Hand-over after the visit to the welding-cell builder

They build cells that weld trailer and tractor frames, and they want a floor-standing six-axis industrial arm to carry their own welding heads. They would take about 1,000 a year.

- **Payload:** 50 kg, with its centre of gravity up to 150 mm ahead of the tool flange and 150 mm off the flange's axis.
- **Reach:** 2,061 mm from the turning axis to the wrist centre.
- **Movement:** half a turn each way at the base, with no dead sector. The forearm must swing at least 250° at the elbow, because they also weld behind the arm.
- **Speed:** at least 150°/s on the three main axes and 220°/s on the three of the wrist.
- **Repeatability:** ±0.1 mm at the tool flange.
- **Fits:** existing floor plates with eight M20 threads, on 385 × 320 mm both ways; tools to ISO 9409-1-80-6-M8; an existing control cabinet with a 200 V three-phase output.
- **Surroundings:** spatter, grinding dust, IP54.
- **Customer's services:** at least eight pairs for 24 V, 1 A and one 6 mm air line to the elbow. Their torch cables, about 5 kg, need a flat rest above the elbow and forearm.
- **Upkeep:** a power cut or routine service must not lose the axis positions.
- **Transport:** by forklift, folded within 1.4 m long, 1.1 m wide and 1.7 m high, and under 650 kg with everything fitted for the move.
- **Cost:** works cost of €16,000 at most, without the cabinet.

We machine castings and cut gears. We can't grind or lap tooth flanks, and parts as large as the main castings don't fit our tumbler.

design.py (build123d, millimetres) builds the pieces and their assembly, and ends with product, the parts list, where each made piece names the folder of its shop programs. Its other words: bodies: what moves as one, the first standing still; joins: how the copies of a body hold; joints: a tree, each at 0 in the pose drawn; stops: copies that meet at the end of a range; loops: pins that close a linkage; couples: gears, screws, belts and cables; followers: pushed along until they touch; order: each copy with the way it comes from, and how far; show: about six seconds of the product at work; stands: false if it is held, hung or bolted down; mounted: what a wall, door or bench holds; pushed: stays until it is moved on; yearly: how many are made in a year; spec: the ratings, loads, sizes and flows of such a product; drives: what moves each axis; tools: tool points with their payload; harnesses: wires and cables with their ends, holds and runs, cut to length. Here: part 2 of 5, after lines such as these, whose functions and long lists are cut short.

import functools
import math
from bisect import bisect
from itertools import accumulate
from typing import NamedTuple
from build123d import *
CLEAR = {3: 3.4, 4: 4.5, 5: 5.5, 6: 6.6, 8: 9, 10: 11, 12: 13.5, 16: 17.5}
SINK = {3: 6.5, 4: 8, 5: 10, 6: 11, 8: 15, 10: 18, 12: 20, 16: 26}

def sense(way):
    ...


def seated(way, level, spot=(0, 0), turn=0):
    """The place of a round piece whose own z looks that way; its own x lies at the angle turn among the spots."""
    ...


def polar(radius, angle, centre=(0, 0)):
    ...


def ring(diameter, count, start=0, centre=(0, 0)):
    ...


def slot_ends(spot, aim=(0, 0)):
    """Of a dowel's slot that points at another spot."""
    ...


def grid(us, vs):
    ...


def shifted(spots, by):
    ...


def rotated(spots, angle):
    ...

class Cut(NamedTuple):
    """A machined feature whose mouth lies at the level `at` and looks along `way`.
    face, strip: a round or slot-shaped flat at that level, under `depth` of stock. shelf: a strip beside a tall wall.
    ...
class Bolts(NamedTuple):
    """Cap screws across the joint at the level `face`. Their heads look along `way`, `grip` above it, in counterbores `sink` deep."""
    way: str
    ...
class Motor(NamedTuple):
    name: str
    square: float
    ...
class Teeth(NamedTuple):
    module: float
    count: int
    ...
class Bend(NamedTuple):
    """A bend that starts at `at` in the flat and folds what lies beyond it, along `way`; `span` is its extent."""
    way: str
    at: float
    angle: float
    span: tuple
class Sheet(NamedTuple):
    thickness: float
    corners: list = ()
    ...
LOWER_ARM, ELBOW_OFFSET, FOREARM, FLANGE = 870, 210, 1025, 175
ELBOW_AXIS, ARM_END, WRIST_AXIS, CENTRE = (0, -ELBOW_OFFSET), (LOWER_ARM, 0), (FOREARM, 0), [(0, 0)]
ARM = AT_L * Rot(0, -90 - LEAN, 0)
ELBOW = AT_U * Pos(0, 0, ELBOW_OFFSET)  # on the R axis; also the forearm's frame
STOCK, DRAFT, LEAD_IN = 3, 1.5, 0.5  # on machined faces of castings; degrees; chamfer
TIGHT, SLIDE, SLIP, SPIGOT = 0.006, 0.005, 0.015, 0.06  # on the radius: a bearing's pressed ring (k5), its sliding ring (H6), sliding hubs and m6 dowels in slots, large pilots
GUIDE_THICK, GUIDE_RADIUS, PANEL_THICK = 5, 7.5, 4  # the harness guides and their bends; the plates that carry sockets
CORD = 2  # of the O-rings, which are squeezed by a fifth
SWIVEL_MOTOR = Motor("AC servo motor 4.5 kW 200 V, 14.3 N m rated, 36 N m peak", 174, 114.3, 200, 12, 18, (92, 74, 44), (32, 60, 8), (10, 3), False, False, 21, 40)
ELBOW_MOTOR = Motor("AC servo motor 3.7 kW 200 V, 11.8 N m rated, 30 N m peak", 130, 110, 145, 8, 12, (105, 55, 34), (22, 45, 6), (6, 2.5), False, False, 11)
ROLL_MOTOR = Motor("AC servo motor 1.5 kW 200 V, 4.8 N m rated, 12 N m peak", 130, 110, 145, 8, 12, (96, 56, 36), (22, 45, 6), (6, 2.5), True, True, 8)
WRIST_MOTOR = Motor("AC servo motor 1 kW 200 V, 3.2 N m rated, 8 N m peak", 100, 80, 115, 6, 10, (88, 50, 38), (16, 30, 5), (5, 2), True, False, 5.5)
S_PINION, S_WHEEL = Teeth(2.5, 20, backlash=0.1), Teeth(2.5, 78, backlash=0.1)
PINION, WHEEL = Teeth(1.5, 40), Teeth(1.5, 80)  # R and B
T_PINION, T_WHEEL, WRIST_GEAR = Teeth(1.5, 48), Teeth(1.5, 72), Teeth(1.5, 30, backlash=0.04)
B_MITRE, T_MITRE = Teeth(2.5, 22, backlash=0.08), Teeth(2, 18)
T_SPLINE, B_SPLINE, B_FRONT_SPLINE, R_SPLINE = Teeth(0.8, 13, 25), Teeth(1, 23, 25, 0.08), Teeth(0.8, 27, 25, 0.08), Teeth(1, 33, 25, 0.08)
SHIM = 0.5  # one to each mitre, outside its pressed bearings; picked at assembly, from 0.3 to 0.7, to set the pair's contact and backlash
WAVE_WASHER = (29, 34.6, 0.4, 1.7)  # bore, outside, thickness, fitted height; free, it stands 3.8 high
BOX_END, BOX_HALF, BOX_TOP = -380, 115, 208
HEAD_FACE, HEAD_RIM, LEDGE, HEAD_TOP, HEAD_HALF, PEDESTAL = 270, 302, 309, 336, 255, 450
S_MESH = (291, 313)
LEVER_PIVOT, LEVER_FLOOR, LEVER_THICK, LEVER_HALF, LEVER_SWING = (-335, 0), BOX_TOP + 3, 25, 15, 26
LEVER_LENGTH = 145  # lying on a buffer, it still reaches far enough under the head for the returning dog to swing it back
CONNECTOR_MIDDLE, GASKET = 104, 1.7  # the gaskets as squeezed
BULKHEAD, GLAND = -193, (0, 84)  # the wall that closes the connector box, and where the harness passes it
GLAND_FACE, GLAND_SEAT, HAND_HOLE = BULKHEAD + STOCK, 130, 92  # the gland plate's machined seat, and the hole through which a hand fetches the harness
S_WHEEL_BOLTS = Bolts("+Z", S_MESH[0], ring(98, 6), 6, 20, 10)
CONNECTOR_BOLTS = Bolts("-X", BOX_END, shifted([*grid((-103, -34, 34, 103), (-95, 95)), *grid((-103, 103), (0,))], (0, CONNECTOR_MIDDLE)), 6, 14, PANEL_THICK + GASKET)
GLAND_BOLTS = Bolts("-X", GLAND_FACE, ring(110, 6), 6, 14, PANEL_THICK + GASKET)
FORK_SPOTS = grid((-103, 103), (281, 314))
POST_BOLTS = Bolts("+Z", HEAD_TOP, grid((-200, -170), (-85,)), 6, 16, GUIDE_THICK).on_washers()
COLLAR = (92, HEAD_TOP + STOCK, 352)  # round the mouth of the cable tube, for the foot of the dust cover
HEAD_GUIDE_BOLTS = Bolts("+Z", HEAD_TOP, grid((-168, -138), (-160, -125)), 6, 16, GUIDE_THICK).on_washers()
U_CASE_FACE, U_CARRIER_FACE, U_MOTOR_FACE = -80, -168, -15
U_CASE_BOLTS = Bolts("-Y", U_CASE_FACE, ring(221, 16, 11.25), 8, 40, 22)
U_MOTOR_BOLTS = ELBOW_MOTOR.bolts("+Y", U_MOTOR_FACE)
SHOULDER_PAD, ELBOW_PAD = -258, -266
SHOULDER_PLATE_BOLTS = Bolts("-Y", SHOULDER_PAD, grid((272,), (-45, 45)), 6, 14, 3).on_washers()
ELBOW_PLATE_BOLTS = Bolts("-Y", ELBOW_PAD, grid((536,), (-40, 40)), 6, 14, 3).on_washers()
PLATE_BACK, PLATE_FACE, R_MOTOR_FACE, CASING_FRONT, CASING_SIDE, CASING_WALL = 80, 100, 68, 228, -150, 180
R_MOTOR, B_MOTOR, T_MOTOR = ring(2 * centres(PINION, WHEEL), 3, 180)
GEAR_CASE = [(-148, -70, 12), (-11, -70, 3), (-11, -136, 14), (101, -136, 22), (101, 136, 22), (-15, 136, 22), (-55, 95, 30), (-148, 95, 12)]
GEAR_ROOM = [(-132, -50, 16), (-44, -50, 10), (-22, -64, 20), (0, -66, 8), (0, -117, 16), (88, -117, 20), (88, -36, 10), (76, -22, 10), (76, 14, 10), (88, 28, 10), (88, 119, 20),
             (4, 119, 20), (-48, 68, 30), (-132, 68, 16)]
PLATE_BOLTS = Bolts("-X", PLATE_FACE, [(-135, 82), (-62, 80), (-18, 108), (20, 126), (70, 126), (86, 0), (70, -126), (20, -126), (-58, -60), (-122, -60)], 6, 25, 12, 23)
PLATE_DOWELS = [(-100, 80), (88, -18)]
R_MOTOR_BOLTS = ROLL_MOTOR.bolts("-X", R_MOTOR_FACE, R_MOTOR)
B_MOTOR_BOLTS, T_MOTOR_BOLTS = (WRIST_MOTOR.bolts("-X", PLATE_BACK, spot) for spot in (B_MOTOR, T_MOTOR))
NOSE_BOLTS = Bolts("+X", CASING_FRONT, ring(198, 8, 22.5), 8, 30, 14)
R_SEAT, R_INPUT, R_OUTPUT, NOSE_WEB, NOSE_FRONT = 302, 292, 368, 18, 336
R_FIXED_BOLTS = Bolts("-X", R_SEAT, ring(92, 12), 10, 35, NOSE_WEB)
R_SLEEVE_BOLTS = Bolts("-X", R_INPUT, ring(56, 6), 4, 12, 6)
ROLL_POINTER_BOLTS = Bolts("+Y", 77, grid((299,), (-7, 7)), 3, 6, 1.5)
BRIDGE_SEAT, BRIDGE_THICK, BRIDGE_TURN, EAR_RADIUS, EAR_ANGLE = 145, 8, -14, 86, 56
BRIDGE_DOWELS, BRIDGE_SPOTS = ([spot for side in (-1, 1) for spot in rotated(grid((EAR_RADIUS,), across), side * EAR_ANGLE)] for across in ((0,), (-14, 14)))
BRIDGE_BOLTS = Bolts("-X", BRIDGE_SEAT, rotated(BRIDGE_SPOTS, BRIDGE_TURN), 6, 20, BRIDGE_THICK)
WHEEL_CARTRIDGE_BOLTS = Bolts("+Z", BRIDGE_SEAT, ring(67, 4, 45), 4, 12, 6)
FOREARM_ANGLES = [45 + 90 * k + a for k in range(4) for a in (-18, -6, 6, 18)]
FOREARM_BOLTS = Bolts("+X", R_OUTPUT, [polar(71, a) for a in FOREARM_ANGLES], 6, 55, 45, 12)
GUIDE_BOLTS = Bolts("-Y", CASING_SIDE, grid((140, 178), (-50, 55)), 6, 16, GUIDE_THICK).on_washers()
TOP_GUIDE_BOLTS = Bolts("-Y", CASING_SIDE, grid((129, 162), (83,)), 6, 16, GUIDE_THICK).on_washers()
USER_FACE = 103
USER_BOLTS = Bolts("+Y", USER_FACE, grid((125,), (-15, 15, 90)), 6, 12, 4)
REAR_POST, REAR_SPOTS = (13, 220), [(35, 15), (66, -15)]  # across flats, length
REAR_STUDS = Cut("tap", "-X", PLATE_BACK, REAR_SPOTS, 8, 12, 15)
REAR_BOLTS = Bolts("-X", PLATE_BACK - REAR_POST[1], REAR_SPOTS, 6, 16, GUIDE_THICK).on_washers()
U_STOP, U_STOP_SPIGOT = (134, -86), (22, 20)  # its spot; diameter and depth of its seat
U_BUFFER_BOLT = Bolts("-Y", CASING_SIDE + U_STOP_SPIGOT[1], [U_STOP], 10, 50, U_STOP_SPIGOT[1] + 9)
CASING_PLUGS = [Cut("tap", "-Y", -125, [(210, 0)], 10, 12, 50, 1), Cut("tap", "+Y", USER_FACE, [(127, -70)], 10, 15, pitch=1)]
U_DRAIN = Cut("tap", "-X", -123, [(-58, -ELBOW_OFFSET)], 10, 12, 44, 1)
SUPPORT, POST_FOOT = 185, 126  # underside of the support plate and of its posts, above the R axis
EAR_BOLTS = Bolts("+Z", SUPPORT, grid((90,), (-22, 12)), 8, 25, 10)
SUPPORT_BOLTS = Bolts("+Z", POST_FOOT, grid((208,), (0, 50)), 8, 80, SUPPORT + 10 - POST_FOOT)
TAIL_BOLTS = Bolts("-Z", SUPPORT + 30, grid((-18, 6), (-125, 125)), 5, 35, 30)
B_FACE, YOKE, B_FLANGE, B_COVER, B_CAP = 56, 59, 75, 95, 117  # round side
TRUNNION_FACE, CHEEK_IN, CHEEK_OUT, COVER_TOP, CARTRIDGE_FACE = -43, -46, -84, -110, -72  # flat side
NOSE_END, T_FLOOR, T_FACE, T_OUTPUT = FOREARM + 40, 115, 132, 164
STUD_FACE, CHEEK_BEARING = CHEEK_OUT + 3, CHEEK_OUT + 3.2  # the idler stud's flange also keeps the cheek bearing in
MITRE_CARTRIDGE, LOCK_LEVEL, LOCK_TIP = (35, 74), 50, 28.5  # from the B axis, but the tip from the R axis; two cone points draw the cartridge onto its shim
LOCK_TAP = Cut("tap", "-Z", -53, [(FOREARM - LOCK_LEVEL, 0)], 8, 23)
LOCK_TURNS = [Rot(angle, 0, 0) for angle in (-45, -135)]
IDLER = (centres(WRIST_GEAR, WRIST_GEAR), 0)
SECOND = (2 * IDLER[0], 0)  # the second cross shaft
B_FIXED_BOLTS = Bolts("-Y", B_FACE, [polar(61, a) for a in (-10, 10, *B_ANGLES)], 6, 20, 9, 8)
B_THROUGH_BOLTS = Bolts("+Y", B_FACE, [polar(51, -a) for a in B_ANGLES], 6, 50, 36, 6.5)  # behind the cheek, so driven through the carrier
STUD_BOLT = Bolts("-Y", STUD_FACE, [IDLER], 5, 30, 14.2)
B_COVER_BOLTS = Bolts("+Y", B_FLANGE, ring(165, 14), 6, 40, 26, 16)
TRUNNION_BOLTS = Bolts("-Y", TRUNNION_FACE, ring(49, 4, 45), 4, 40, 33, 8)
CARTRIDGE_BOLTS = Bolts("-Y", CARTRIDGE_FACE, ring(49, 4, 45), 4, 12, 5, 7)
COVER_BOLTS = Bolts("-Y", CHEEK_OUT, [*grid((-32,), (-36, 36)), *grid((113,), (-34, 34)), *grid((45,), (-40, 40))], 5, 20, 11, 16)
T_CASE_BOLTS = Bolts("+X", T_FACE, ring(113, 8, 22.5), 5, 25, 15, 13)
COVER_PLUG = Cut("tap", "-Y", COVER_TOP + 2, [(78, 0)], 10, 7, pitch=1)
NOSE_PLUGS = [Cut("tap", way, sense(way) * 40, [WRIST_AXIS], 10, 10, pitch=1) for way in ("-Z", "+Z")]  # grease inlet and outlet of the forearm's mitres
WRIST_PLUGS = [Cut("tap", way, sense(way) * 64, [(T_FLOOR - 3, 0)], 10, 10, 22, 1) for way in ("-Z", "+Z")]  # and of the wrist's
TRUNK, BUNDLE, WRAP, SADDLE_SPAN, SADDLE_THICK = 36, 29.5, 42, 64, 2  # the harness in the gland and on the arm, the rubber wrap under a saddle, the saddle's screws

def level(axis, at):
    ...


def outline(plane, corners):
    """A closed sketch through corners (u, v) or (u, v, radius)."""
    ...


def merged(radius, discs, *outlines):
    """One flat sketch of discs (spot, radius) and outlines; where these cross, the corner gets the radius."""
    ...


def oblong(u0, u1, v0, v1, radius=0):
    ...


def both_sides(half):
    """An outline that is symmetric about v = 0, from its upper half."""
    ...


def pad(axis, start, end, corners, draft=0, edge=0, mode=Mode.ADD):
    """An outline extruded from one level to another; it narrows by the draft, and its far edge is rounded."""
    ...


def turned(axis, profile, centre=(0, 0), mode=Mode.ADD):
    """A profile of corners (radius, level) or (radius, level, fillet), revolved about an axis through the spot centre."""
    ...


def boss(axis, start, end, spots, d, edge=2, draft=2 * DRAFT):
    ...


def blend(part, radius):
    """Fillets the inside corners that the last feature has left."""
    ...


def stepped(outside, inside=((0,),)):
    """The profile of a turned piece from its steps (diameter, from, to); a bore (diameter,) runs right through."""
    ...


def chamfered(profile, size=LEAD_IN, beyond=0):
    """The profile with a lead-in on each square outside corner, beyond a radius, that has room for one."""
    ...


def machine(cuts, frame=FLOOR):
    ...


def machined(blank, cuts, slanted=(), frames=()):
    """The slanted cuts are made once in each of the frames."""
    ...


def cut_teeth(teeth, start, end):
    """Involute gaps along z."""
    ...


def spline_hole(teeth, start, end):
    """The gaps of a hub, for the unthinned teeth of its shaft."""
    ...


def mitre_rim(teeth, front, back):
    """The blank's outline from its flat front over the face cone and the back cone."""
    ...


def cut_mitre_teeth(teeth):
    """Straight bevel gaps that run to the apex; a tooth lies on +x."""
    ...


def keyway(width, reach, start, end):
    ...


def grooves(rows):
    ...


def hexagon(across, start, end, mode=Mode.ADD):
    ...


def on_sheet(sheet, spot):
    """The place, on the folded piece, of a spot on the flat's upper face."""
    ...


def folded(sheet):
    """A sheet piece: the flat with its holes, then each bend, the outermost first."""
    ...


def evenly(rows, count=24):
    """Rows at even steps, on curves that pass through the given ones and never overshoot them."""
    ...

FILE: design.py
@functools.cache
def casing_body():
    back, z = PLATE_FACE - STOCK, -ELBOW_OFFSET
    with BuildPart(mode=Mode.PRIVATE) as gear_case:
        pad("X", back, 154, GEAR_CASE, 0, 9)
        pad("X", back + 1, 196, merged(25, [((0, 0), 97)], oblong(-140, -6, -62, 92, 16)), 0, 9)
        turned("X", [(0, 150), (94, 150), (99, 180, 40), (110, 200, 6), (110, CASING_FRONT + STOCK), (0, CASING_FRONT + STOCK)])
        blend(gear_case, 6)
        pad("Y", -118, CASING_SIDE - STOCK, oblong(118, 186, -61, 91, 6), DRAFT)
        pad("Y", -85, -128, oblong(180, 224, -22, 60, 6), DRAFT, 2)
        blend(gear_case, 4)
        pad("Y", 85, USER_FACE + STOCK, oblong(108, 146, -86, 104, 6), DRAFT)
        pad("Z", 70, POST_FOOT + STOCK, oblong(140, 223, -16, 68, 8), 0, 3)
    with BuildPart(mode=Mode.PRIVATE) as cheek:
        pad("Y", U_CASE_FACE + 2, -36, merged(30, [(ELBOW_AXIS, 123)], [(-112, z, 1), (-112, z + 112, 20), (-92, z + 137, 10), (110, z + 137, 5), (110, -50, 5), (214, -50, 5), (214, -80, 5),
                                                                         (168, z + 66, 60), (136, z - 50, 40), (60, z - 100)]), 1, 7)
        pad("Y", -45, U_MOTOR_FACE + STOCK, shifted(oblong(-74, 74, -74, 74, 24), ELBOW_AXIS), 3)
        blend(cheek, 10)
        turned("Y", [(0, U_CASE_FACE - STOCK), (124, U_CASE_FACE - STOCK), (124, -70, 1), (0, -70)], ELBOW_AXIS)
        pad("Y", -76, -44, [(-48, z - 105), (-42, z - 152, 5), (-12, z - 152, 5), (-6, z - 110)], DRAFT, 2)  # zero mark lug
        pad("Y", -50, 42, [(98, z - 58, 18), (130, z - 58, 12), (162, z + 68, 60), (208, z + 112, 4), (208, z + 130, 4), (98, z + 130, 4)], 0, 3)  # gusset
    with BuildPart() as casing:
        add(gear_case.part)
        add(cheek.part)
        boss("Y", -60, CASING_SIDE - STOCK, [U_STOP], 48)
        pad("Y", 45, -40, [(107, z - 48, 7), (124, z - 48, 7), (151, z + 60, 12), (107, z + 60, 12)], DRAFT, 3, Mode.SUBTRACT)  # the pocket in the gusset
        pad("Y", -8, -54, [(112, z + 48, 5), (144, z + 48, 5), (154, z + 78, 30), (190, z + 114, 4), (190, z + 124, 4), (112, z + 132, 8)], 0, 3, Mode.SUBTRACT)  # and its far end
        pad("Y", -12, 30, [(152, z + 82, 4), (178, z + 102, 4), (178, z + 116, 4), (152, z + 116, 4)], 0, 3, Mode.SUBTRACT)  # below the screws of the gear bridge
    return casing.part


@functools.cache
def casing_room():
    with BuildPart() as room:
        pad("X", 60, 142, GEAR_ROOM, 0, 4)
        pad("X", 130, CASING_WALL + 2, merged(20, [((2, 6), 73)], oblong(-130, -10, -44, 60, 16)), 0, 4)  # round the R wheel and its pinion
        pad("X", 150, 201, oblong(4, 48, 55, 100, 10), 0, 4)
        turned("X", [(0, 170), (18, 170), (18, 196), (76, 196, 8), (81, 215), (81, 265), (0, 265)])
        turned("Y", [(0, -110), (98, -110), (98, U_CASE_FACE + 11), (84, U_CASE_FACE + 11), (80, -50, 5), (45, -50, 5), (45, 20), (0, 20)], ELBOW_AXIS)
    return room.part


GREASE_WAYS = Cut("drill", "+X", 196, ring(100, 4, 45), 6.6, 14)
CASING_CUTS = [
    *[Cut("shelf", "-X", PLATE_FACE, ends, 125, STOCK) for ends in ([(48, 205), (48, -140)], [(-220, -9.5), (0, -9.5)], [(-220, 80), (0, 80)])],
    *PLATE_BOLTS.threads(), Cut("ream", "-X", PLATE_FACE, PLATE_DOWELS, 8, 11, 14),
    *[Cut("strip", "-X", BRIDGE_SEAT, rotated(grid((60, EAR_RADIUS), (0,)), BRIDGE_TURN + side * EAR_ANGLE), 46, 7) for side in (-1, 1)],
    *BRIDGE_BOLTS.threads(), Cut("ream", "-X", BRIDGE_SEAT, rotated(BRIDGE_DOWELS, BRIDGE_TURN), 6, 10, 13),
    Cut("face", "+X", CASING_FRONT, CENTRE, 230, STOCK), Cut("fit", "+X", CASING_FRONT, CENTRE, 170, 6), Cut("fit", "+X", 196, CENTRE, 47 + 2 * SLIDE, 15), *NOSE_BOLTS.threads(), GREASE_WAYS,
    Cut("face", "-Y", U_CASE_FACE, [ELBOW_AXIS], 252, STOCK), Cut("fit", "-Y", U_CASE_FACE, [ELBOW_AXIS], 202, 14), *U_CASE_BOLTS.about(ELBOW_AXIS).threads(),
    Cut("drill", "-Y", U_CASE_FACE, U_CASE_BOLTS.about(ELBOW_AXIS).spots[7:11], 6.75, 44), Cut("drill", "-Y", -76, [(-22, -ELBOW_OFFSET - 142)], 6, 32),
    Cut("face", "+Y", U_MOTOR_FACE, [ELBOW_AXIS], 188, STOCK), Cut("fit", "+Y", U_MOTOR_FACE, [ELBOW_AXIS], ELBOW_MOTOR.pilot, 6), *U_MOTOR_BOLTS.about(ELBOW_AXIS).threads(),
    Cut("strip", "-Y", CASING_SIDE, [(152, -100), (152, 90)], 90, STOCK), *GUIDE_BOLTS.threads(), *TOP_GUIDE_BOLTS.threads(),
    Cut("fit", "-Y", CASING_SIDE, [U_STOP], *U_STOP_SPIGOT), *U_BUFFER_BOLT.threads(), Cut("seat", "-Y", -128, CASING_PLUGS[0].spots, 18, STOCK),
    Cut("strip", "+Y", USER_FACE, [(127, -90), (127, 107)], 50, STOCK), *USER_BOLTS.threads(), *CASING_PLUGS, U_DRAIN,
    Cut("seat", "+Z", POST_FOOT + STOCK, SUPPORT_BOLTS.spots, 22, STOCK), *SUPPORT_BOLTS.threads(),
]


def make_elbow_casing():
    return machined(casing_body() - casing_room(), CASING_CUTS)


@functools.cache
def motor_plate_body():
    front = PLATE_FACE + STOCK
    with BuildPart() as plate:
        pad("X", front, PLATE_BACK - STOCK, GEAR_CASE, DRAFT)
        pad("X", front, PLATE_BACK, [(-60, 85), (45, 120), (26, SUPPORT + STOCK, 3), (-36, SUPPORT + STOCK, 3)], DRAFT)
        pad("X", front, R_MOTOR_FACE - STOCK, oblong(-157, -22, -69, 68, 10), DRAFT)
        pad("X", front, 74, oblong(-160, -150, -28, 28, 2), DRAFT, 1.5)
        for spot, motor in ((R_MOTOR, ROLL_MOTOR), (B_MOTOR, WRIST_MOTOR), (T_MOTOR, WRIST_MOTOR)):
            turned("X", [(0, 60), (motor.pilot / 2 - 2, 60), (motor.pilot / 2 - 4.5, 110), (0, 110)], spot, Mode.SUBTRACT)
    return plate.part


MOTOR_PLATE_CUTS = [
    Cut("strip", "+X", PLATE_FACE, [(-25, -100), (-25, 120)], 290, STOCK), Cut("fit", "+X", PLATE_FACE, CENTRE, 35 + 2 * SLIDE, 10 + WAVE_WASHER[3]),
    Cut("slot", "+X", PLATE_FACE, slot_ends(*PLATE_DOWELS), 8 + 2 * SLIP, 11), Cut("ream", "+X", PLATE_FACE, PLATE_DOWELS[1:], 8, 11, 14),
    Cut("face", "-X", R_MOTOR_FACE, [R_MOTOR], 200, STOCK), Cut("strip", "-X", PLATE_BACK, [(47, -140), (47, 140)], 112, STOCK),
    Cut("fit", "-X", R_MOTOR_FACE, [R_MOTOR], ROLL_MOTOR.pilot, 6), Cut("fit", "-X", PLATE_BACK, [B_MOTOR, T_MOTOR], WRIST_MOTOR.pilot, 21),
    PLATE_BOLTS.from_below(), PLATE_BOLTS.holes()[0],
    *R_MOTOR_BOLTS.threads(), *B_MOTOR_BOLTS.threads(), *T_MOTOR_BOLTS.threads(), REAR_STUDS,
    Cut("strip", "+Z", SUPPORT, [(90, -45), (90, 35)], 40, STOCK), *EAR_BOLTS.threads(), Cut("tap", "-Y", -160, grid((86,), (-15, 15)), 6, 10, 13),
]


def make_motor_plate():
    return machined(motor_plate_body(), MOTOR_PLATE_CUTS)


NOSE_PROFILE = chamfered([(85 - SPIGOT, CASING_FRONT - 5), (85 - SPIGOT, CASING_FRONT), (110, CASING_FRONT), (110, CASING_FRONT + 14), (86, CASING_FRONT + 14), (80, 250), (78, NOSE_FRONT),
                          (69, NOSE_FRONT), (69, R_SEAT + 8), (58, R_SEAT + 8), (58, R_SEAT), (35, R_SEAT), (35, R_SEAT - NOSE_WEB), (62, R_SEAT - NOSE_WEB), (68, R_SEAT - NOSE_WEB - 6), (70, CASING_FRONT - 5)])
NOSE_CUTS = [*NOSE_BOLTS.holes(), *R_FIXED_BOLTS.holes()]
NOSE_SIDE_CUTS = [Cut("strip", "+Y", ROLL_POINTER_BOLTS.face, [(306, 0), (330, 0)], 40, 3), *ROLL_POINTER_BOLTS.threads(), Cut("tap", "+Y", 79, grid((282,), (-14, 14)), 4, 6, 8)]


def make_elbow_nose():
    with BuildPart() as nose:
        turned("X", NOSE_PROFILE)
        machine([*NOSE_CUTS, *NOSE_SIDE_CUTS])
    return nose.part


FOREARM_PADS, PAD_HEIGHT = (632, 843), 57
NECK_ROWS = [(905, 44, 44, 43.5), (935, 42.5, 42.5, 36), (965, 42, 41, 20), (995, 42, 40, 14), (NOSE_END + STOCK, 42, 40, 14)]  # along, half width, half height, corner


@functools.cache
def forearm_body():
    with BuildPart() as forearm:
        turned("X", [(0, R_OUTPUT - STOCK), (78, R_OUTPUT - STOCK), (78, 420, 2), (65, 422), (52, 540, 400), (49, 610, 400), (48, 865, 200), (40, 960), (0, 960)])
        loft([outline(level("X", x), oblong(-w, w, -h, h, r)) for x, w, h, r in NECK_ROWS])
        turned("Y", [(0, 20), (38.5, 20), (39, 39.5), (71, 40, 3), (72, B_FACE + STOCK), (0, B_FACE + STOCK)], WRIST_AXIS)
        turned("Y", [(0, -30), (34, -30), (33, TRUNNION_FACE - STOCK), (0, TRUNNION_FACE - STOCK)], WRIST_AXIS)
        for side in (-1, 1):
            pad("Z", 0, side * 30, [(905, 20), (905, 30), (965, 54, 20), (990, 54), (990, 20)], 6)  # gusset to the B flange
            pad("Y", -6, 6, [(415, side * 40), (415, side * 77), (424, side * 76), (565, side * 48), (565, side * 40)])
            pad("Z", -9, 9, [(415, side * 40), (415, side * 76), (424, side * 75), (565, side * 48), (565, side * 40)])
            pad("Y", side * 70, side * 80, oblong(374, 412, -22, 22, 4), 10)
        pad("Y", -30, -44, oblong(938, 982, -24, 24, 5), 10, 1)  # zero mark pad
        pad("X", 936, 984, [(-45, -3), (-42.8, 0, 0.5), (-45, 3)], mode=Mode.SUBTRACT)  # and its groove
        for x in FOREARM_PADS:
            loft([outline(level("Z", z), oblong(x - a, x + a, -w, w, 4)) for z, a, w in ((-30, 44, 27), (-PAD_HEIGHT, 11, 26))])
            blend(forearm, 5)
    return forearm.part


@functools.cache
def forearm_room():
    with BuildPart() as room:
        turned("X", [(0, 320), (54, 320), (54, 420), (43, 540), (41, 610), (40, 860), (34, 920), (27, 938), (27, NOSE_END + 45), (0, NOSE_END + 45)])
        turned("Y", [(0, 0), (25, 0), (28, 35), (28, 95), (0, 95)], WRIST_AXIS)
    return room.part

FOREARM_CUTS = [
    Cut("face", "-X", R_OUTPUT, CENTRE, 164, STOCK), Cut("fit", "-X", R_OUTPUT, CENTRE, 128, 4),
    FOREARM_BOLTS.from_below(), Cut("notch", "-X", R_OUTPUT + FOREARM_BOLTS.grip, [polar(85.5, a) for a in FOREARM_ANGLES], 40, 12),
    Cut("seat", "+X", NOSE_END + STOCK, CENTRE, 70, STOCK), Cut("fit", "+X", NOSE_END, CENTRE, 62, NOSE_END - FOREARM + MITRE_CARTRIDGE[1] + SHIM), *NOSE_PLUGS,
    Cut("face", "+Y", B_FACE, [WRIST_AXIS], 150, STOCK), Cut("fit", "+Y", B_FACE, [WRIST_AXIS], 64, 42), *B_FIXED_BOLTS.about(WRIST_AXIS).holes(), *B_THROUGH_BOLTS.about(WRIST_AXIS).threads(17),
    Cut("face", "-Y", TRUNNION_FACE, [WRIST_AXIS], 72, STOCK), Cut("fit", "+Y", -21, [WRIST_AXIS], 40, 26), *TRUNNION_BOLTS.about(WRIST_AXIS).threads(),
    Cut("tap", "-Z", -PAD_HEIGHT, grid(FOREARM_PADS, (-18, 18)), 6, 10, 13),
    *[Cut("tap", way, sense(way) * 80, spots, m, 8, 12) for way in ("-Y", "+Y") for m, spots in ((4, grid((384, 402), (-12, 12))), (8, [(393, 0)]))],
]


def make_forearm():
    return machined(forearm_body() - forearm_room(), FOREARM_CUTS, [LOCK_TAP], LOCK_TURNS)


CHEEK = both_sides([(-44, 45, 8), (45, 49, 200), (124, 43, 12)])


@functools.cache
def wrist_body():
    front = T_FACE + STOCK
    with BuildPart(mode=Mode.PRIVATE) as yoke:
        pad("Z", -90, 90, [(20, YOKE), (101, YOKE, 22), (101, 0), (front - 1, 0), (front - 1, B_FLANGE - 1), (20, B_FLANGE - 1)])
        pad("Y", 0, B_FLANGE, both_sides([(20, 86), (front, 57)]), mode=Mode.INTERSECT)
        turned("X", [(0, 20), (122, 20), (94, 98, 60), (60, T_FACE - 1), (0, T_FACE - 1)], mode=Mode.INTERSECT)
    with BuildPart() as wrist:
        pad("Y", CHEEK_OUT - STOCK, CHEEK_IN, CHEEK, 1, 3)
        turned("X", [(0, 100.5), (63, 100.5, 5), (64, 112, 30), (62, front), (0, front)])
        blend(wrist, 5)
        pad("Y", CHEEK_IN - 5, 27, oblong(SECOND[0] - 27.5, 130, -27.5, 27.5, 27), 0, 26)  # round the second mitre pair
        blend(wrist, 4)
        turned("Y", [(0, YOKE), (90, YOKE, 3), (90, B_FLANGE + STOCK), (0, B_FLANGE + STOCK)])
        add(yoke.part)
    return wrist.part


@functools.cache
def wrist_room():
    with BuildPart() as room:
        turned("Y", [(0, -115), (31, -115), (31, 50), (72, 50), (72, 105), (0, 105)])
        turned("Y", [(0, -115), (17, -115), (17, 17, 16), (0, 17)], SECOND)
        turned("X", [(0, 92), (18.5, 92), (18.5, T_FLOOR + 2), (47, T_FLOOR + 2), (47, 165), (0, 165)])
    return room.part


WRIST_CUTS = [
    Cut("strip", "-Y", CHEEK_OUT, [(-40, 0), (120, 0)], 104, STOCK), Cut("fit", "-Y", CHEEK_OUT, [IDLER], 20, STUD_FACE - CHEEK_OUT),
    Cut("fit", "-Y", CHEEK_OUT, CENTRE, 78 + 2 * SLIDE, CHEEK_BEARING + 10 - CHEEK_OUT), Cut("fit", "-Y", CHEEK_BEARING + 10, CENTRE, 72, CHEEK_OUT + 22 - CHEEK_BEARING), Cut("seat", "-Y", CHEEK_OUT + 32, CENTRE, 68, 7),
    Cut("seat", "-Y", CHEEK_OUT, [SECOND], 61, 12), Cut("fit", "-Y", CARTRIDGE_FACE, [SECOND], 40, 61), *CARTRIDGE_BOLTS.about(SECOND).threads(),
    *STUD_BOLT.threads(), *COVER_BOLTS.threads(),
    Cut("face", "+Y", B_FLANGE, CENTRE, 190, STOCK), Cut("fit", "+Y", B_FLANGE, CENTRE, 150, 17), *B_COVER_BOLTS.threads(16),
    Cut("face", "+X", T_FACE, CENTRE, 140, STOCK), Cut("fit", "+X", T_FACE, CENTRE, 100, T_FACE - T_FLOOR), Cut("seat", "+X", T_FLOOR, CENTRE, 43, 17), *T_CASE_BOLTS.threads(),
    Cut("strip", "+X", T_FLOOR - 8, grid((0,), (-40, 40)), 13, 8), *WRIST_PLUGS,  # the groove leads the grease behind the reducer
]


def make_wrist_housing():
    return machined(wrist_body() - wrist_room(), WRIST_CUTS)


@functools.cache
def gear_cover_body():
    with BuildPart(mode=Mode.PRIVATE) as bevels:
        for end, slope in ((-44, 1), (124, -1)):
            pad("Z", -25, 25, [(end - slope * 2, COVER_TOP + 7), (end + slope * 26, COVER_TOP - 1), (end - slope * 2, COVER_TOP - 1)])
        pad("Y", COVER_TOP - 2, COVER_TOP + 8, oblong(-50, 130, -24, 24), 3, mode=Mode.INTERSECT)  # draft on their sides
    with BuildPart() as cover:
        pad("Y", CHEEK_OUT + STOCK, COVER_TOP, CHEEK, 3, 4)
        add(bevels.part, mode=Mode.SUBTRACT)
        for z in (-19, 19):
            pad("Y", COVER_TOP + 1, COVER_TOP - 1.5, oblong(71, 85, z - 7, z + 7, 2), 10)
    return cover.part


def gear_cover_room():
    with BuildPart() as room:
        pad("Y", CHEEK_OUT + STOCK, -101, oblong(-29, SECOND[0] + 26, -29, 29, 26), 3, 3)
    return room.part


GEAR_COVER_CUTS = [Cut("strip", "+Y", CHEEK_OUT, [(-40, 0), (120, 0)], 104, STOCK), Cut("seat", "+Y", CHEEK_OUT, CENTRE, 72, 1), Cut("seat", "+Y", CHEEK_OUT, [SECOND], 61, 1),
                   Cut("seat", "-Y", COVER_TOP, COVER_BOLTS.spots[:4], 12, 15), *[Cut("strip", "-Y", COVER_TOP + 15, [(x, z), (x, 1.3 * z)], 13, 15) for x, z in COVER_BOLTS.spots[4:]], *COVER_BOLTS.holes()[1:],
                   Cut("seat", "-Y", COVER_TOP, COVER_PLUG.spots, 15, 2), COVER_PLUG]


def make_gear_cover():
    return machined(gear_cover_body() - gear_cover_room(), GEAR_COVER_CUTS)


# ---- Sheet and plate

FORK_BACK, FORK_FRONT, FORK_WIDTH, FORK_HEIGHT, FORK_FLOOR = -420, 248, 215, 88, 240


def fork_sheet(side):
    """A tray whose back wall stands on y = 0 and whose floor runs out to that side."""
    plain = Sheet(8, [], radius=10)
    setback, bend = plain.thickness + plain.radius, plain.allowance(90)
    wall = lambda z: setback - bend - (z - FORK_FLOOR - setback)  # a height on the back wall, in the flat
    top, ends, eyes = wall(FORK_FLOOR + FORK_HEIGHT), [], []
    for x, out in ((FORK_FRONT - setback, 1), (FORK_BACK + setback, -1)):
        rim = bend + FORK_HEIGHT - setback
        corner = [(9.5, top, 0), (9.5, -24, 0), (-20, -24, 19), (-20, 38, 18), (42, 38, 19), (42, 1, 0), (rim, 1, 3), (rim, FORK_WIDTH - 22, 8), (rim - 22, FORK_WIDTH, 8)]
        ends += [(x + out * u, v, r) for u, v, r in corner][::out]
        eyes.append((x + out * (rim - 40), side * (FORK_WIDTH - 45)))
    notch = [(-9, top, 0), (-9, wall(LEDGE), 4), (79, wall(LEDGE), 4), (79, top, 0)]
    along = tuple(sorted((side * 38, side * FORK_WIDTH)))
    return plain._replace(corners=[(u, side * v, r) for u, v, r in ends + notch], base=(0, side * 100),
                          holes=[(26, eyes), (CLEAR[12], [(x, side * wall(z)) for x, z in FORK_SPOTS])],
                          bends=[Bend("+X", FORK_FRONT - setback, 90, along), Bend("-X", FORK_BACK + setback, 90, along),
                                 Bend("-Y" if side > 0 else "+Y", side * setback, 90, (FORK_BACK + setback + 20, FORK_FRONT - setback - 20))])


def make_right_fork_bracket():
    return folded(fork_sheet(-1))


def make_left_fork_bracket():
    with BuildPart() as bracket:
        add(make_right_fork_bracket())
        mirror(about=Plane.XZ, mode=Mode.REPLACE)
    return bracket.part


def saddle_spots(spot, turn=0):
    return ring(SADDLE_SPAN, 2, turn + 90, spot)


# The two plates on the lower arm: x along the arm, on their pads
SHOULDER_SADDLE, ELBOW_SADDLE = (180, 0), (447, 8)
SHOULDER_PLATE = Sheet(3, oblong(92, 288, -76, 82, 5), [(CLEAR[6], SHOULDER_PLATE_BOLTS.spots), (CLEAR[5], saddle_spots(SHOULDER_SADDLE))],
                       [Bend("-X", 257, 45, (-76, 82)), Bend("-X", 230, -45, (-76, 82))], base=(272, 0), taps=[(5, grid((112, 142), (-58, 58)))])
ELBOW_PLATE = Sheet(3, oblong(428, 648, -72, 88, 5), [(CLEAR[6], ELBOW_PLATE_BOLTS.spots), (CLEAR[5], saddle_spots(ELBOW_SADDLE))],
                    [Bend(way, at, angle, (-72, 88)) for way, at, angle in (("-X", 521, 35), ("-X", 499, -35), ("+X", 551, 35), ("+X", 573, -35), ("+X", 624, -30))],
                    base=(536, 0), taps=[(5, grid((450, 482), (-50,)))])
SHOULDER_PLATE_AT, ELBOW_PLATE_AT = ARM * seated("-Y", SHOULDER_PAD), ARM * seated("-Y", ELBOW_PAD)


def make_shoulder_plate():
    return folded(SHOULDER_PLATE)


def make_elbow_plate():
    return folded(ELBOW_PLATE)


# On the head: the flats lie as seen from above
HEAD_SADDLE, HEAD_SADDLE_TURN = (-118, -370), -20
HEAD_GUIDE = Sheet(GUIDE_THICK, [(-180, -112, 4), (-126, -112, 4), (-126, -332, 2), (-84, -336, 4), (-118, -416, 6), (-153, -402, 4), (-167, -355, 4), (-209, -355, 3), (-209, -332, 3), (-180, -332, 2)],
                   [(CLEAR[6], HEAD_GUIDE_BOLTS.spots), (5, grid((-197, -177), (-343,)))], [Bend("-Y", -314, 90, (-180, -126))], GUIDE_RADIUS, (-150, -200),
                   taps=[(5, saddle_spots(HEAD_SADDLE, HEAD_SADDLE_TURN))])
# The post has a saddle that takes the twist of the S axis, and a tab for the branch to the S and L motors
POST_SADDLE = (-152, 100)
HEAD_POST = Sheet(GUIDE_THICK, [(-213, -100, 4), (-157, -100, 4), (-157, 45, 6), (-137, 57, 6), (-137, 143, 4), (-168, 143, 4), (-177, 134, 4), (-223, 134, 4), (-223, 101, 3), (-213, 101, 3),
                                (-213, 85, 3), (-305, 85, 4), (-305, 61, 4), (-213, 61, 3)],
                  [(CLEAR[6], POST_BOLTS.spots), (6, [(-205, 118)])], [Bend("+Y", -30.5, 90, (-213, -157)), Bend("-X", -228, -90, (61, 85))], GUIDE_RADIUS, (-185, -60),
                  taps=[(5, saddle_spots(POST_SADDLE))])
ON_HEAD = Pos(0, 0, HEAD_TOP)
POST_SADDLE_AT = ON_HEAD * on_sheet(HEAD_POST, POST_SADDLE)
TRUNK_SPOT = tuple((POST_SADDLE_AT * Pos(0, 0, WRAP / 2)).position)[1:]

# A closed boot of coated cloth round the harness where it leaves the S axis: its foot is tied on the head's collar, and its neck on the rubber wrap in the post's saddle
CLOTH, BOOT_NECK = 1, (POST_SADDLE[0] + 30, POST_SADDLE[0] + 16)
# its hoops: centre, lean from level, half length, half width, depth of the creases
BOOT_ROWS = [*[(0, 0, z, 0, COLLAR[0] / 2, COLLAR[0] / 2, 0) for z in COLLAR[1:]],
             (-15, -12, 370, 5, 60, 53, 2), (-33, -23, 390, 15, 67, 52, 3), (-52, -30, 408, 31, 62, 46, 3), (-74, -36, 426, 52, 52, 40, 2.5), (-98, -41, 450, 73, 35, 30, 1.5),
             *[(x, *TRUNK_SPOT, 90, WRAP / 2, WRAP / 2, 0) for x in BOOT_NECK]]


def boot_form(out=0):
    """The room in the boot, swollen by out."""
    net = [[(Pos(x, y, z) * Rot(0, -lean, 0) * Pos(polar(long + wave, a)[0], polar(wide + wave, a)[1])).position for a in range(0, 360, 10) for wave in polar(crease, 6 * a + 2 * lean)[:1]]
           for _, x, y, z, lean, long, wide, crease in evenly([(k, *row) for k, row in enumerate(BOOT_ROWS)], 33)]
    hoops = []
    for before, row, after in zip(net[:1] + net, net, net[1:] + net[-1:]):
        points = [p + (row[(k + 1) % 36] - row[k - 1]).cross(after[k] - before[k]).normalized() * out for k, p in enumerate(row)]
        hoops.append(Wire([Edge.make_spline(half, parameters=list(range(19))) for half in (points[:19], points[18:] + points[:1])]))
    return Solid.make_loft(hoops)


def make_dust_cover():
    with BuildPart() as boot:
        add(boot_form(CLOTH))
        add(boot_form(), mode=Mode.SUBTRACT)
    return boot.part


def make_head_guide():
    return folded(HEAD_GUIDE)


def make_head_post():
    return folded(HEAD_POST)


# The guide that reaches from the gear case round the lower arm; its bends lie at GUIDE_TURN
GUIDE_TURN, GUIDE_SADDLE, GUIDE_SADDLE_TURN = -30, (511, -18), 120
ELBOW_GUIDE = Sheet(GUIDE_THICK, [*rotated([(187, 19, 3), (187, 63, 4), (132, 63, 4), (132, -59, 4)], -GUIDE_TURN), (191, 45), (362, 45, 4), (420, -55, 4), (500, -55, 4), (540, -24, 6), (552, -8, 6), (510, 42, 6),
                        (512, 94, 4), (492, 116, 4), (440, 116, 3), (420, 152, 4), (362, 152, 4), (362, 109, 3), (188, 109)],
                    [(CLEAR[6], rotated(GUIDE_BOLTS.spots, -GUIDE_TURN)), (5, grid((486,), (48, 76)))],
                    [Bend("+X", 193, 45, (45, 109)), Bend("+X", 347, 45, (45, 109)), Bend("+X", 454, 90, (-55, 116))], GUIDE_RADIUS, (150, 80),
                    taps=[(5, saddle_spots(GUIDE_SADDLE, GUIDE_SADDLE_TURN))])
TOP_GUIDE = Sheet(GUIDE_THICK, [(121, 73, 4), (173, 73, 4), (173, 134, 4), (225, 134, 20), (272, 106, 4), (284, 146, 6), (232, 163, 3), (232, 232, 5), (113, 232, 5), (113, 134, 3), (121, 134, 3)],
                  [(CLEAR[6], TOP_GUIDE_BOLTS.spots), (6, grid((190, 215), (215,)))], [Bend("+Y", 167.5, -90, (113, 232))], GUIDE_RADIUS, (150, 110))
ON_CASING = ELBOW * seated("-Y", CASING_SIDE)
REAR_BAR, REAR_ARM = 74, 50  # middle of the upright bar for the T, B and U branches, and of the arm for R
REAR_GUIDE = Sheet(GUIDE_THICK, [(REAR_BAR - 12, -150, 5), (REAR_BAR + 12, -150, 5), (REAR_BAR + 12, 108, 5), (REAR_BAR - 12, 108, 5), (REAR_BAR - 12, REAR_ARM + 12, 8),
                                 (-45, REAR_ARM + 12, 5), (-45, REAR_ARM - 12, 5), (22, REAR_ARM - 12, 8), (22, 8, 10), (REAR_BAR - 12, -36, 20)],
                   [(CLEAR[6], REAR_SPOTS)], base=(REAR_BAR, REAR_ARM))
REAR_POST_CUTS = [REAR_STUDS._replace(way="-Z", at=0, spots=CENTRE), *REAR_BOLTS._replace(way="+Z", face=REAR_POST[1], spots=CENTRE).threads()]


def make_rear_guide():
    return folded(REAR_GUIDE)


def make_rear_post():
    with BuildPart() as post:
        hexagon(REAR_POST[0], 0, REAR_POST[1])
        machine(REAR_POST_CUTS)
    return post.part


def make_elbow_guide():
    return folded(ELBOW_GUIDE)


def make_top_guide():
    return folded(TOP_GUIDE)


# The user's support plate over the elbow, with its raised tail
SUPPORT_PLATE = Sheet(10, [(-30, -150, 8), (490, -150, 200), (725, -5, 200), (905, 85, 10), (820, 150, 30), (-30, 150, 8)],
                      [(CLEAR[8], [*EAR_BOLTS.spots, *SUPPORT_BOLTS.spots]), (CLEAR[TAIL_BOLTS.m], TAIL_BOLTS.spots), (11, grid((480,), (-60, 60)))])
TAIL_PACKER = Sheet(20, oblong(-32, 20, -150, 150, 5), [(14, TAIL_BOLTS.spots)])
SUPPORT_TAIL = Sheet(6, oblong(-156, 66, -150, 150, 8), bends=[Bend("+X", 27, -30, (-150, 150))], radius=9, taps=[(TAIL_BOLTS.m, TAIL_BOLTS.spots)])


def make_support_plate():
    return folded(SUPPORT_PLATE)


def make_tail_packer():
    return folded(TAIL_PACKER)


def make_support_tail():
    return folded(SUPPORT_TAIL)


# The plates on and in the connector box, as seen from behind, and the bracket for the user's socket on the elbow
PANEL_AT, GLAND_PLATE_AT = seated("-X", BOX_END - GASKET, (0, CONNECTOR_MIDDLE), 180), seated("-X", GLAND_FACE - GASKET, GLAND)
PANEL_SOCKETS = {"Encoder": (83, (71, 36)), "Power": (130, (14, 0))}  # sizes 10B and 24B: the span of their screws, and their spot
PANEL_USER, PANEL_AIR, USER_HOLES = (71, -35), (71, -69), grid((-13, 13), (-13, 13))
HATCH_SPOT, HATCH_WINDOW, BOARD_HOLES = (-56, 0), oblong(-33, 33, -50, 50, 3), grid((-44, 44), (-27, 27))
HATCH_BOLTS = Bolts("+Z", 0, grid((-28, 28), (-57, 57)), 4, 10, PANEL_THICK + GASKET)


def socket_holes(span):
    return grid((-16, 16), (-span / 2, span / 2))


def socket_window(span):
    return oblong(-17.5, 17.5, 9 - span / 2, span / 2 - 9, 3)


def gasket(plate, windows):
    return Sheet(2, plate.corners, plate.holes[:1], base=(0, plate.corners[0][1] + 2), windows=windows)


CONNECTOR_PLATE = Sheet(PANEL_THICK, oblong(-112, 112, -103, 103, 6),
                        [(CLEAR[6], shifted(CONNECTOR_BOLTS.spots, (0, -CONNECTOR_MIDDLE))), (24, [PANEL_USER]), (16.5, [PANEL_AIR])], base=(0, 90),
                        taps=[(4, [*shifted(HATCH_BOLTS.spots, HATCH_SPOT), *(s for span, spot in PANEL_SOCKETS.values() for s in shifted(socket_holes(span), spot))]),
                              (3, shifted(USER_HOLES, PANEL_USER))],
                        windows=[shifted(HATCH_WINDOW, HATCH_SPOT), *(shifted(socket_window(span), spot) for span, spot in PANEL_SOCKETS.values())])
BATTERY_HATCH = Sheet(PANEL_THICK, oblong(-40, 40, -64, 64, 5), [(CLEAR[4], HATCH_BOLTS.spots)], taps=[(3, [spot[::-1] for spot in BOARD_HOLES])])  # comes out with the board on it
GLAND_PLATE = Sheet(PANEL_THICK, holes=[(CLEAR[6], GLAND_BOLTS.spots), (63.5, CENTRE)], base=(0, 55), diameter=GLAND_SEAT - 2)
CONNECTOR_GASKET, HATCH_GASKET = gasket(CONNECTOR_PLATE, [oblong(-95, 95, -86, 86, 14)]), gasket(BATTERY_HATCH, [HATCH_WINDOW])
GLAND_GASKET = GLAND_PLATE._replace(thickness=2, holes=[GLAND_PLATE.holes[0], (HAND_HOLE, CENTRE)])
USER_SOCKET, USER_AIR = (188, 0), (188, 50)
# Its back rises to an arm that carries the harness over the T motor
USER_BRACKET = Sheet(PANEL_THICK, [(110, -112, 20), (80, -143, 20), (0, -143, 4), (0, -167, 4), (90, -167, 20), (142, -112, 20), (142, -28, 3), (213, -28, 4), (213, 68, 4), (163, 68, 4), (163, 28, 3), (110, 28, 4)],
                     [(CLEAR[6], [(x, -z) for x, z in USER_BOLTS.spots]), (24, [USER_SOCKET]), (16.5, [USER_AIR])],
                     [Bend("+X", 148, 90, (-28, 28))], 4, (125, 0), taps=[(3, shifted(USER_HOLES, USER_SOCKET))])
USER_AT = ELBOW * seated("+Y", USER_FACE)


def make_connector_plate():
    return folded(CONNECTOR_PLATE)


def make_connector_gasket():
    return folded(CONNECTOR_GASKET)


def make_battery_hatch():
    return folded(BATTERY_HATCH)


def make_hatch_gasket():
    return folded(HATCH_GASKET)


def make_gland_plate():
    return folded(GLAND_PLATE)


def make_gland_gasket():
    return folded(GLAND_GASKET)


def make_user_bracket():
    return folded(USER_BRACKET)


STOP_LEVER = Sheet(LEVER_THICK, both_sides([(-26, 26, 25), (12, 26, 25), (24, LEVER_HALF, 8), (LEVER_LENGTH, LEVER_HALF, 10)]), base=(60, 0))
LEVER_CUTS = [Cut("seat", "+Z", LEVER_THICK, CENTRE, 25, LEVER_THICK - 15.5), Cut("drill", "+Z", 15.5, CENTRE, 16.5, 15.5)]  # the shoulder screw's head lies in the hub


def make_stop_lever():
    return machined(folded(STOP_LEVER), LEVER_CUTS)


GEAR_BRIDGE = Sheet(BRIDGE_THICK, both_sides([*rotated([(44, -21, 8), (EAR_RADIUS + 21, -21, 20.5), (EAR_RADIUS + 21, 21, 20.5), (36, 21, 8)], EAR_ANGLE), (-42, 42, 38)]),
                    [(52, CENTRE)], base=(-35, 0))
BRIDGE_CUTS = [Cut("fit", "+Z", BRIDGE_THICK, CENTRE, 56, BRIDGE_THICK + 0.5),
               Cut("slot", "+Z", BRIDGE_THICK, slot_ends(*BRIDGE_DOWELS), 6 + 2 * SLIP, BRIDGE_THICK + 0.5), Cut("ream", "+Z", BRIDGE_THICK, BRIDGE_DOWELS[1:], 6, BRIDGE_THICK),
               Cut("drill", "+Z", BRIDGE_THICK, BRIDGE_SPOTS, CLEAR[6], BRIDGE_THICK), Cut("tap", "+Z", BRIDGE_THICK, WHEEL_CARTRIDGE_BOLTS.spots, 4, BRIDGE_THICK)]


def make_gear_bridge():
    return machined(folded(GEAR_BRIDGE), BRIDGE_CUTS)


# ---- Gears, shafts and turned pieces
# The spur gears are finish-hobbed on their ground seats in tempered steel and only nitrided after, so that no quench moves their flanks or splines;

class Socket(NamedTuple):
    """A piece that is keyed on a motor's shaft and drawn onto its end by a screw; z counts from the motor's flange."""
    motor: Motor
    outside: list
    teeth: Teeth = None

    @property
    def screw(self):
        length, m = self.motor.shaft[1:]
        return Bolts("+Z", length, CENTRE, m, *{8: (30, 15), 6: (20, 10), 5: (16, 5)}[m])

    @property
    def profile(self):
        (d, length, m), start, end = self.motor.shaft, self.outside[0][1], self.outside[-1][2]
        head = length + self.screw.grip
        return chamfered(stepped(self.outside, [(d, start, length), (CLEAR[m], length, head), *[(SINK[m], head, end)] * (end > head)]), beyond=CLEAR[m] / 2)

    @property
    def key(self):
        """Width, reach, start and end of the keyway."""
        return self.motor.key[0], self.motor.shaft[0] / 2 + self.motor.key[1] + 0.3, self.outside[0][1], self.motor.shaft[1] - 3

    @property
    def relief(self):
        """The groove that the keyway runs out into."""
        return 2 * self.key[1] + 2, self.key[3], self.motor.shaft[1]


def socket_gear(socket):
    d, start, end = socket.relief
    with BuildPart() as gear:
        turned("Z", socket.profile)
        turned("Z", oblong(0, d / 2, start, end), mode=Mode.SUBTRACT)
        keyway(*socket.key)
        if socket.teeth:
            cut_teeth(socket.teeth, *socket.outside[-1][1:])
    return gear.part


S_PINION_SHAPE = Socket(SWIVEL_MOTOR, [(49, 6, 46), (50 + 2 * TIGHT, 46, 62), (56, 62, 68), (36, 68, 136), (2 * S_PINION.tip, 136, 160)], S_PINION)
R_PINION_SHAPE = Socket(ROLL_MOTOR, [(38, 6, 96), (2 * PINION.tip, 96, 110)], PINION)
B_PINION_SHAPE = Socket(WRIST_MOTOR, [(32, 6, 36), (2 * PINION.tip, 36, 50)], PINION)
T_PINION_SHAPE = Socket(WRIST_MOTOR, [(32, 6, 21), (2 * T_PINION.tip, 21, 35)], T_PINION)


def make_s_pinion():
    return socket_gear(S_PINION_SHAPE)


def make_r_pinion():
    return socket_gear(R_PINION_SHAPE)


def make_b_pinion():
    return socket_gear(B_PINION_SHAPE)


def make_t_pinion():
    return socket_gear(T_PINION_SHAPE)


S_WHEEL_PROFILE = chamfered(stepped([(2 * S_WHEEL.tip, *S_MESH)], [(82, S_MESH[0], S_MESH[0] + 10), (168, S_MESH[0] + 10, S_MESH[1])]))


def make_s_wheel():
    with BuildPart() as wheel:
        turned("Z", S_WHEEL_PROFILE)
        machine(S_WHEEL_BOLTS.holes())
        cut_teeth(S_WHEEL, *S_MESH)
    return wheel.part


# The three wheels on the R axis and their shafts; their z is the elbow's x.
# The B wheel turns in two bearings of its own on the bridge; the T wheel lies between a bearing in the motor plate and one in the B wheel.
# A wave washer in the motor plate presses the whole stack against the shoulder of the bridge's cartridge with 60 N.
T_MESH, B_MESH, R_MESH = (102, 114), (117, 129), (165, 177)
T_HUB, B_HUB, R_HUB = (90, 122), (117, 160), (165, 188)
T_WHEEL_SEATS = [(17 + 2 * TIGHT, T_HUB[0], PLATE_FACE), (17 - 2 * SLIDE, B_HUB[0], T_HUB[1])]
B_SPACER = 10  # between the inner rings of the B wheel, and of the B shaft's mitre
B_WHEEL_SEAT, B_WHEEL_BORE = (35 + 2 * TIGHT, 131, 145 + B_SPACER), (26 - 2 * TIGHT, B_HUB[0], T_HUB[1])
B_WHEEL_GROOVES = [(33, B_WHEEL_SEAT[2], B_WHEEL_SEAT[2] + 1.6)]
T_WHEEL_PROFILE = chamfered(stepped([T_WHEEL_SEATS[0], (21, PLATE_FACE, T_MESH[0]), (2 * T_WHEEL.tip, *T_MESH), (19.5, T_MESH[1], B_HUB[0]), T_WHEEL_SEATS[1]], [(2 * T_SPLINE.minor,)]))
B_WHEEL_PROFILE = chamfered(stepped([(2 * WHEEL.tip, *B_MESH), (38, B_MESH[1], B_WHEEL_SEAT[1]), (*B_WHEEL_SEAT[:2], B_HUB[1])], [B_WHEEL_BORE, (2 * B_SPLINE.minor, T_HUB[1], B_HUB[1])]))
R_WHEEL_PROFILE = chamfered(stepped([(2 * WHEEL.tip, *R_MESH), (46, R_MESH[1], R_HUB[1] - 4), (39, R_HUB[1] - 4, R_HUB[1])], [(2 * R_SPLINE.minor,)]))


def splined_wheel(profile, teeth, mesh, spline, hub, rows=()):
    with BuildPart() as wheel:
        turned("Z", profile)
        grooves(rows)
        spline_hole(spline, *hub)
        cut_teeth(teeth, *mesh)
    return wheel.part


def make_t_wheel():
    return splined_wheel(T_WHEEL_PROFILE, T_WHEEL, T_MESH, T_SPLINE, T_HUB)


def make_b_wheel():
    return splined_wheel(B_WHEEL_PROFILE, WHEEL, B_MESH, B_SPLINE, B_HUB, B_WHEEL_GROOVES)


def make_r_wheel():
    return splined_wheel(R_WHEEL_PROFILE, WHEEL, R_MESH, R_SPLINE, R_HUB)


T_MITRE_HUB, B_MITRE_HUB, T_GEAR_HUB, B_GEAR_HUB = (13, 52), (22.5, 78), (13, 31.5), (22.5, 49.5)  # from the apex
T_SHAFT_SPLINES, B_SHAFT_SPLINES, R_SLEEVE_SPLINES = [(94, 112), (FOREARM - 42, FOREARM - 27)], [(134, 149), (FOREARM - 67, FOREARM - 54)], [(161, 177)]
R_SLEEVE_GROOVES = [(33, R_HUB[0] - 1.6, R_HUB[0])]


def necks(splines, ends, hubs):
    """A neck lets the hob run out between each spline and the shoulder that faces its hub."""
    back, front = (round(2 * spline.root - 0.1, 1) for spline in splines)
    return [(back, ends[0][1], hubs[0] + END_FLOAT), (front, hubs[1] - END_FLOAT, ends[1][0])]


B_SHAFT_BORE, END_FLOAT = 17.5, 0.5  # the long shafts float between their hubs
STEADY = 364  # a sealed ball bearing here keeps the T shaft from whirling in the B shaft, and the grease from running between them
STEADY_SEAT = (18, B_SHAFT_SPLINES[0][0], STEADY + 8)
T_SHAFT_PROFILE = chamfered(stepped([(2 * T_SPLINE.tip, T_SHAFT_SPLINES[0][0], T_SHAFT_SPLINES[1][1])]))
T_SHAFT_NECKS = necks([T_SPLINE] * 2, T_SHAFT_SPLINES, (T_HUB[1], FOREARM - T_MITRE_HUB[1]))
B_SHAFT_TEETH = (B_SPLINE, B_FRONT_SPLINE)
B_SHAFT_NECKS = necks(B_SHAFT_TEETH, B_SHAFT_SPLINES, (B_HUB[1], FOREARM - B_MITRE_HUB[1]))
B_SHAFT_RAMP = [(B_SPLINE.tip, B_SHAFT_NECKS[1][1] - 3.5), (B_FRONT_SPLINE.tip, B_SHAFT_NECKS[1][1])]  # lifts the seal's lip onto the shaft at under 15 degrees
B_SHAFT_PROFILE = chamfered([(B_SPLINE.tip, B_SHAFT_SPLINES[0][0]), *B_SHAFT_RAMP,
                             *stepped([(2 * B_FRONT_SPLINE.tip, *B_SHAFT_SPLINES[1])], [STEADY_SEAT, (B_SHAFT_BORE, STEADY_SEAT[2], B_SHAFT_SPLINES[1][1])])[1:]])

R_SLEEVE_NECK, R_SLEEVE_SEAT = (30.4, R_SLEEVE_SPLINES[0][1], R_HUB[1]), (35 + 2 * TIGHT, R_SLEEVE_SPLINES[0][0], R_HUB[1] + 7)
R_SLEEVE_SEAL = (35, R_INPUT - 4, R_INPUT + 3)  # its lip runs on the B shaft, and shuts the gear room off from the forearm
R_SLEEVE_PROFILE = chamfered(stepped([R_SLEEVE_SEAT, (38, R_SLEEVE_SEAT[2], R_INPUT - 6), (66, R_INPUT - 6, R_INPUT), (44 - 2 * SLIP, R_INPUT, R_SLEEVE_SEAL[2])],
                                     [(26, R_SLEEVE_SEAT[1], R_SLEEVE_SEAL[1]), R_SLEEVE_SEAL]))


def splined_shaft(profile, splines, ends, rows=(), cuts=()):
    with BuildPart() as shaft:
        turned("Z", profile)
        grooves(rows)
        machine(cuts)
        for spline, (start, end) in zip(splines, ends):
            cut_teeth(spline, start, end)
    return shaft.part


def make_t_shaft():
    return splined_shaft(T_SHAFT_PROFILE, [T_SPLINE] * 2, T_SHAFT_SPLINES, T_SHAFT_NECKS)


def make_b_shaft():
    return splined_shaft(B_SHAFT_PROFILE, B_SHAFT_TEETH, B_SHAFT_SPLINES, B_SHAFT_NECKS)


R_SLEEVE_CUTS = R_SLEEVE_BOLTS._replace(way="+Z", face=R_INPUT - 6).holes()


def make_r_sleeve():
    return splined_shaft(R_SLEEVE_PROFILE, [R_SPLINE], R_SLEEVE_SPLINES, [R_SLEEVE_NECK, *R_SLEEVE_GROOVES], R_SLEEVE_CUTS)


def mitre_profile(teeth, front, back, shank, inside):
    rest = stepped([(0, front, back), *shank], inside)[2:]
    return mitre_rim(teeth, front, back) + chamfered([(teeth.tip, back), *rest, (teeth.tip, front)], LEAD_IN)[2:-2]


# The B shaft's mitre turns in a 6907 and a 6807, 18.5 apart, in a steel cartridge; the T mitre inside it in a 6903 and a 6803, 22 apart
B_MITRE_SEAT, T_MITRE_SEAT, CROSS_SEAT = (35 + 2 * TIGHT, MITRE_CARTRIDGE[0], 66), (17 + 2 * TIGHT, 24, T_MITRE_HUB[1]), (12.01, 28, 99)
B_MITRE_BACK, T_MITRE_BACK, T_MITRE_SPLINE = B_MITRE_SEAT[1] + 10 + B_SPACER, T_MITRE_HUB[1] - 5, (26, T_MITRE_HUB[1])  # where their second bearings begin
B_MITRE_SKIRT = (2 * B_SPLINE.tip + 0.2, B_MITRE_HUB[1], 89)  # reaches over the ramp onto the plain B shaft
SKIRT_GROOVE = (2 * B_SPLINE.tip + 1.6 * CORD, 84, 86.7)  # for an O-ring 25 x 2, which keeps the grease in the spline out of the forearm
B_MITRE_TRACK, B_MITRE_GROOVES = (32, B_MITRE_SEAT[2], B_MITRE_SKIRT[2]), [(33, B_MITRE_BACK + 7, B_MITRE_BACK + 8.6)]
T_MITRE_SHIM = T_MITRE_SEAT[1] + 7  # behind the outer ring of the 6903, which slides out for each trial and is glued once the mesh is set
B_MITRE_BORES = [(30.03, B_MITRE_HUB[0], T_MITRE_SHIM + SHIM), (26 + 2 * SLIDE, T_MITRE_SHIM + SHIM, T_MITRE_HUB[1] + 1)]
B_MITRE_PROFILE = mitre_profile(B_MITRE, B_MITRE_HUB[0], 32, [(41, 32, B_MITRE_SEAT[1]), B_MITRE_SEAT, B_MITRE_TRACK],
                                [*B_MITRE_BORES, (2 * B_FRONT_SPLINE.minor, B_MITRE_BORES[1][2], B_MITRE_HUB[1]), B_MITRE_SKIRT])
T_MITRE_PROFILE = mitre_profile(T_MITRE, T_MITRE_HUB[0], 21.5, [(21, 21.5, T_MITRE_SEAT[1]), T_MITRE_SEAT],
                                [(12.5, T_MITRE_HUB[0], T_MITRE_SPLINE[0]), (2 * T_SPLINE.minor, *T_MITRE_SPLINE)])
B_GEAR_PROFILE = mitre_profile(B_MITRE, B_GEAR_HUB[0], 32, [(34, 32, B_GEAR_HUB[1])], [(2 * B_SPLINE.minor,)])
T_GEAR_PROFILE = mitre_profile(T_MITRE, T_GEAR_HUB[0], 21.5, [(19.5, 21.5, T_GEAR_HUB[1])], [(2 * T_SPLINE.minor,)])
WRIST_MESH, CROSS_KEY = (86, 96), (4, 10, 90, 3.5)  # key: width, length, middle, floor
CROSS_SHAFT_PROFILE = mitre_profile(T_MITRE, T_MITRE_HUB[0], 21.5, [(16, 21.5, CROSS_SEAT[1]), CROSS_SEAT], [(0,)])
CROSS_SHAFT_GROOVES = [(11.5, WRIST_MESH[1], WRIST_MESH[1] + 1.1)]


def mitre_gear(profile, teeth, spline, hub, rows=()):
    with BuildPart() as gear:
        turned("Z", profile)
        grooves(rows)
        spline_hole(spline, *hub)
        cut_mitre_teeth(teeth)
    return gear.part


def make_b_shaft_mitre():
    d, start, end = SKIRT_GROOVE
    with BuildPart() as gear:
        add(mitre_gear(B_MITRE_PROFILE, B_MITRE, B_FRONT_SPLINE, B_MITRE_HUB, B_MITRE_GROOVES))
        turned("Z", oblong(0, d / 2, start, end), mode=Mode.SUBTRACT)
    return gear.part


def make_b_input_mitre():
    return mitre_gear(B_GEAR_PROFILE, B_MITRE, B_SPLINE, B_GEAR_HUB)


def make_t_mitre():
    return mitre_gear(T_MITRE_PROFILE, T_MITRE, T_SPLINE, T_MITRE_HUB)


def make_t_input_mitre():
    return mitre_gear(T_GEAR_PROFILE, T_MITRE, T_SPLINE, T_GEAR_HUB)


CROSS_SHAFT_CUTS = [Cut("strip", "+X", CROSS_KEY[3], [(0, CROSS_KEY[2] + s * (CROSS_KEY[1] - CROSS_KEY[0]) / 2) for s in (-1, 1)], CROSS_KEY[0], 3)]


def make_cross_shaft():
    with BuildPart() as shaft:
        turned("Z", CROSS_SHAFT_PROFILE)
        grooves(CROSS_SHAFT_GROOVES)
        machine(CROSS_SHAFT_CUTS)
        cut_mitre_teeth(T_MITRE)
    return shaft.part


WRIST_GEAR_PROFILE = chamfered(stepped([(18, -CHEEK_OUT, WRIST_MESH[0]), (2 * WRIST_GEAR.tip, *WRIST_MESH)], [(CROSS_SEAT[0] + SLIP,)]), 0.3)
WRIST_GEAR_KEY = (CROSS_KEY[0], 7.8, -CHEEK_OUT, WRIST_MESH[1])
IDLER_PROFILE = chamfered(stepped([(2 * WRIST_GEAR.tip, *WRIST_MESH)], [(28 - 2 * TIGHT, WRIST_MESH[0], 94), (24, 94, WRIST_MESH[1])]), 0.3)
STUD_SEATS = [(20 - 2 * SLIDE, -STUD_FACE, -CHEEK_OUT), (12 - 2 * SLIDE, WRIST_MESH[0], 93.8)]  # short of the bearing, so that the screw clamps its inner ring
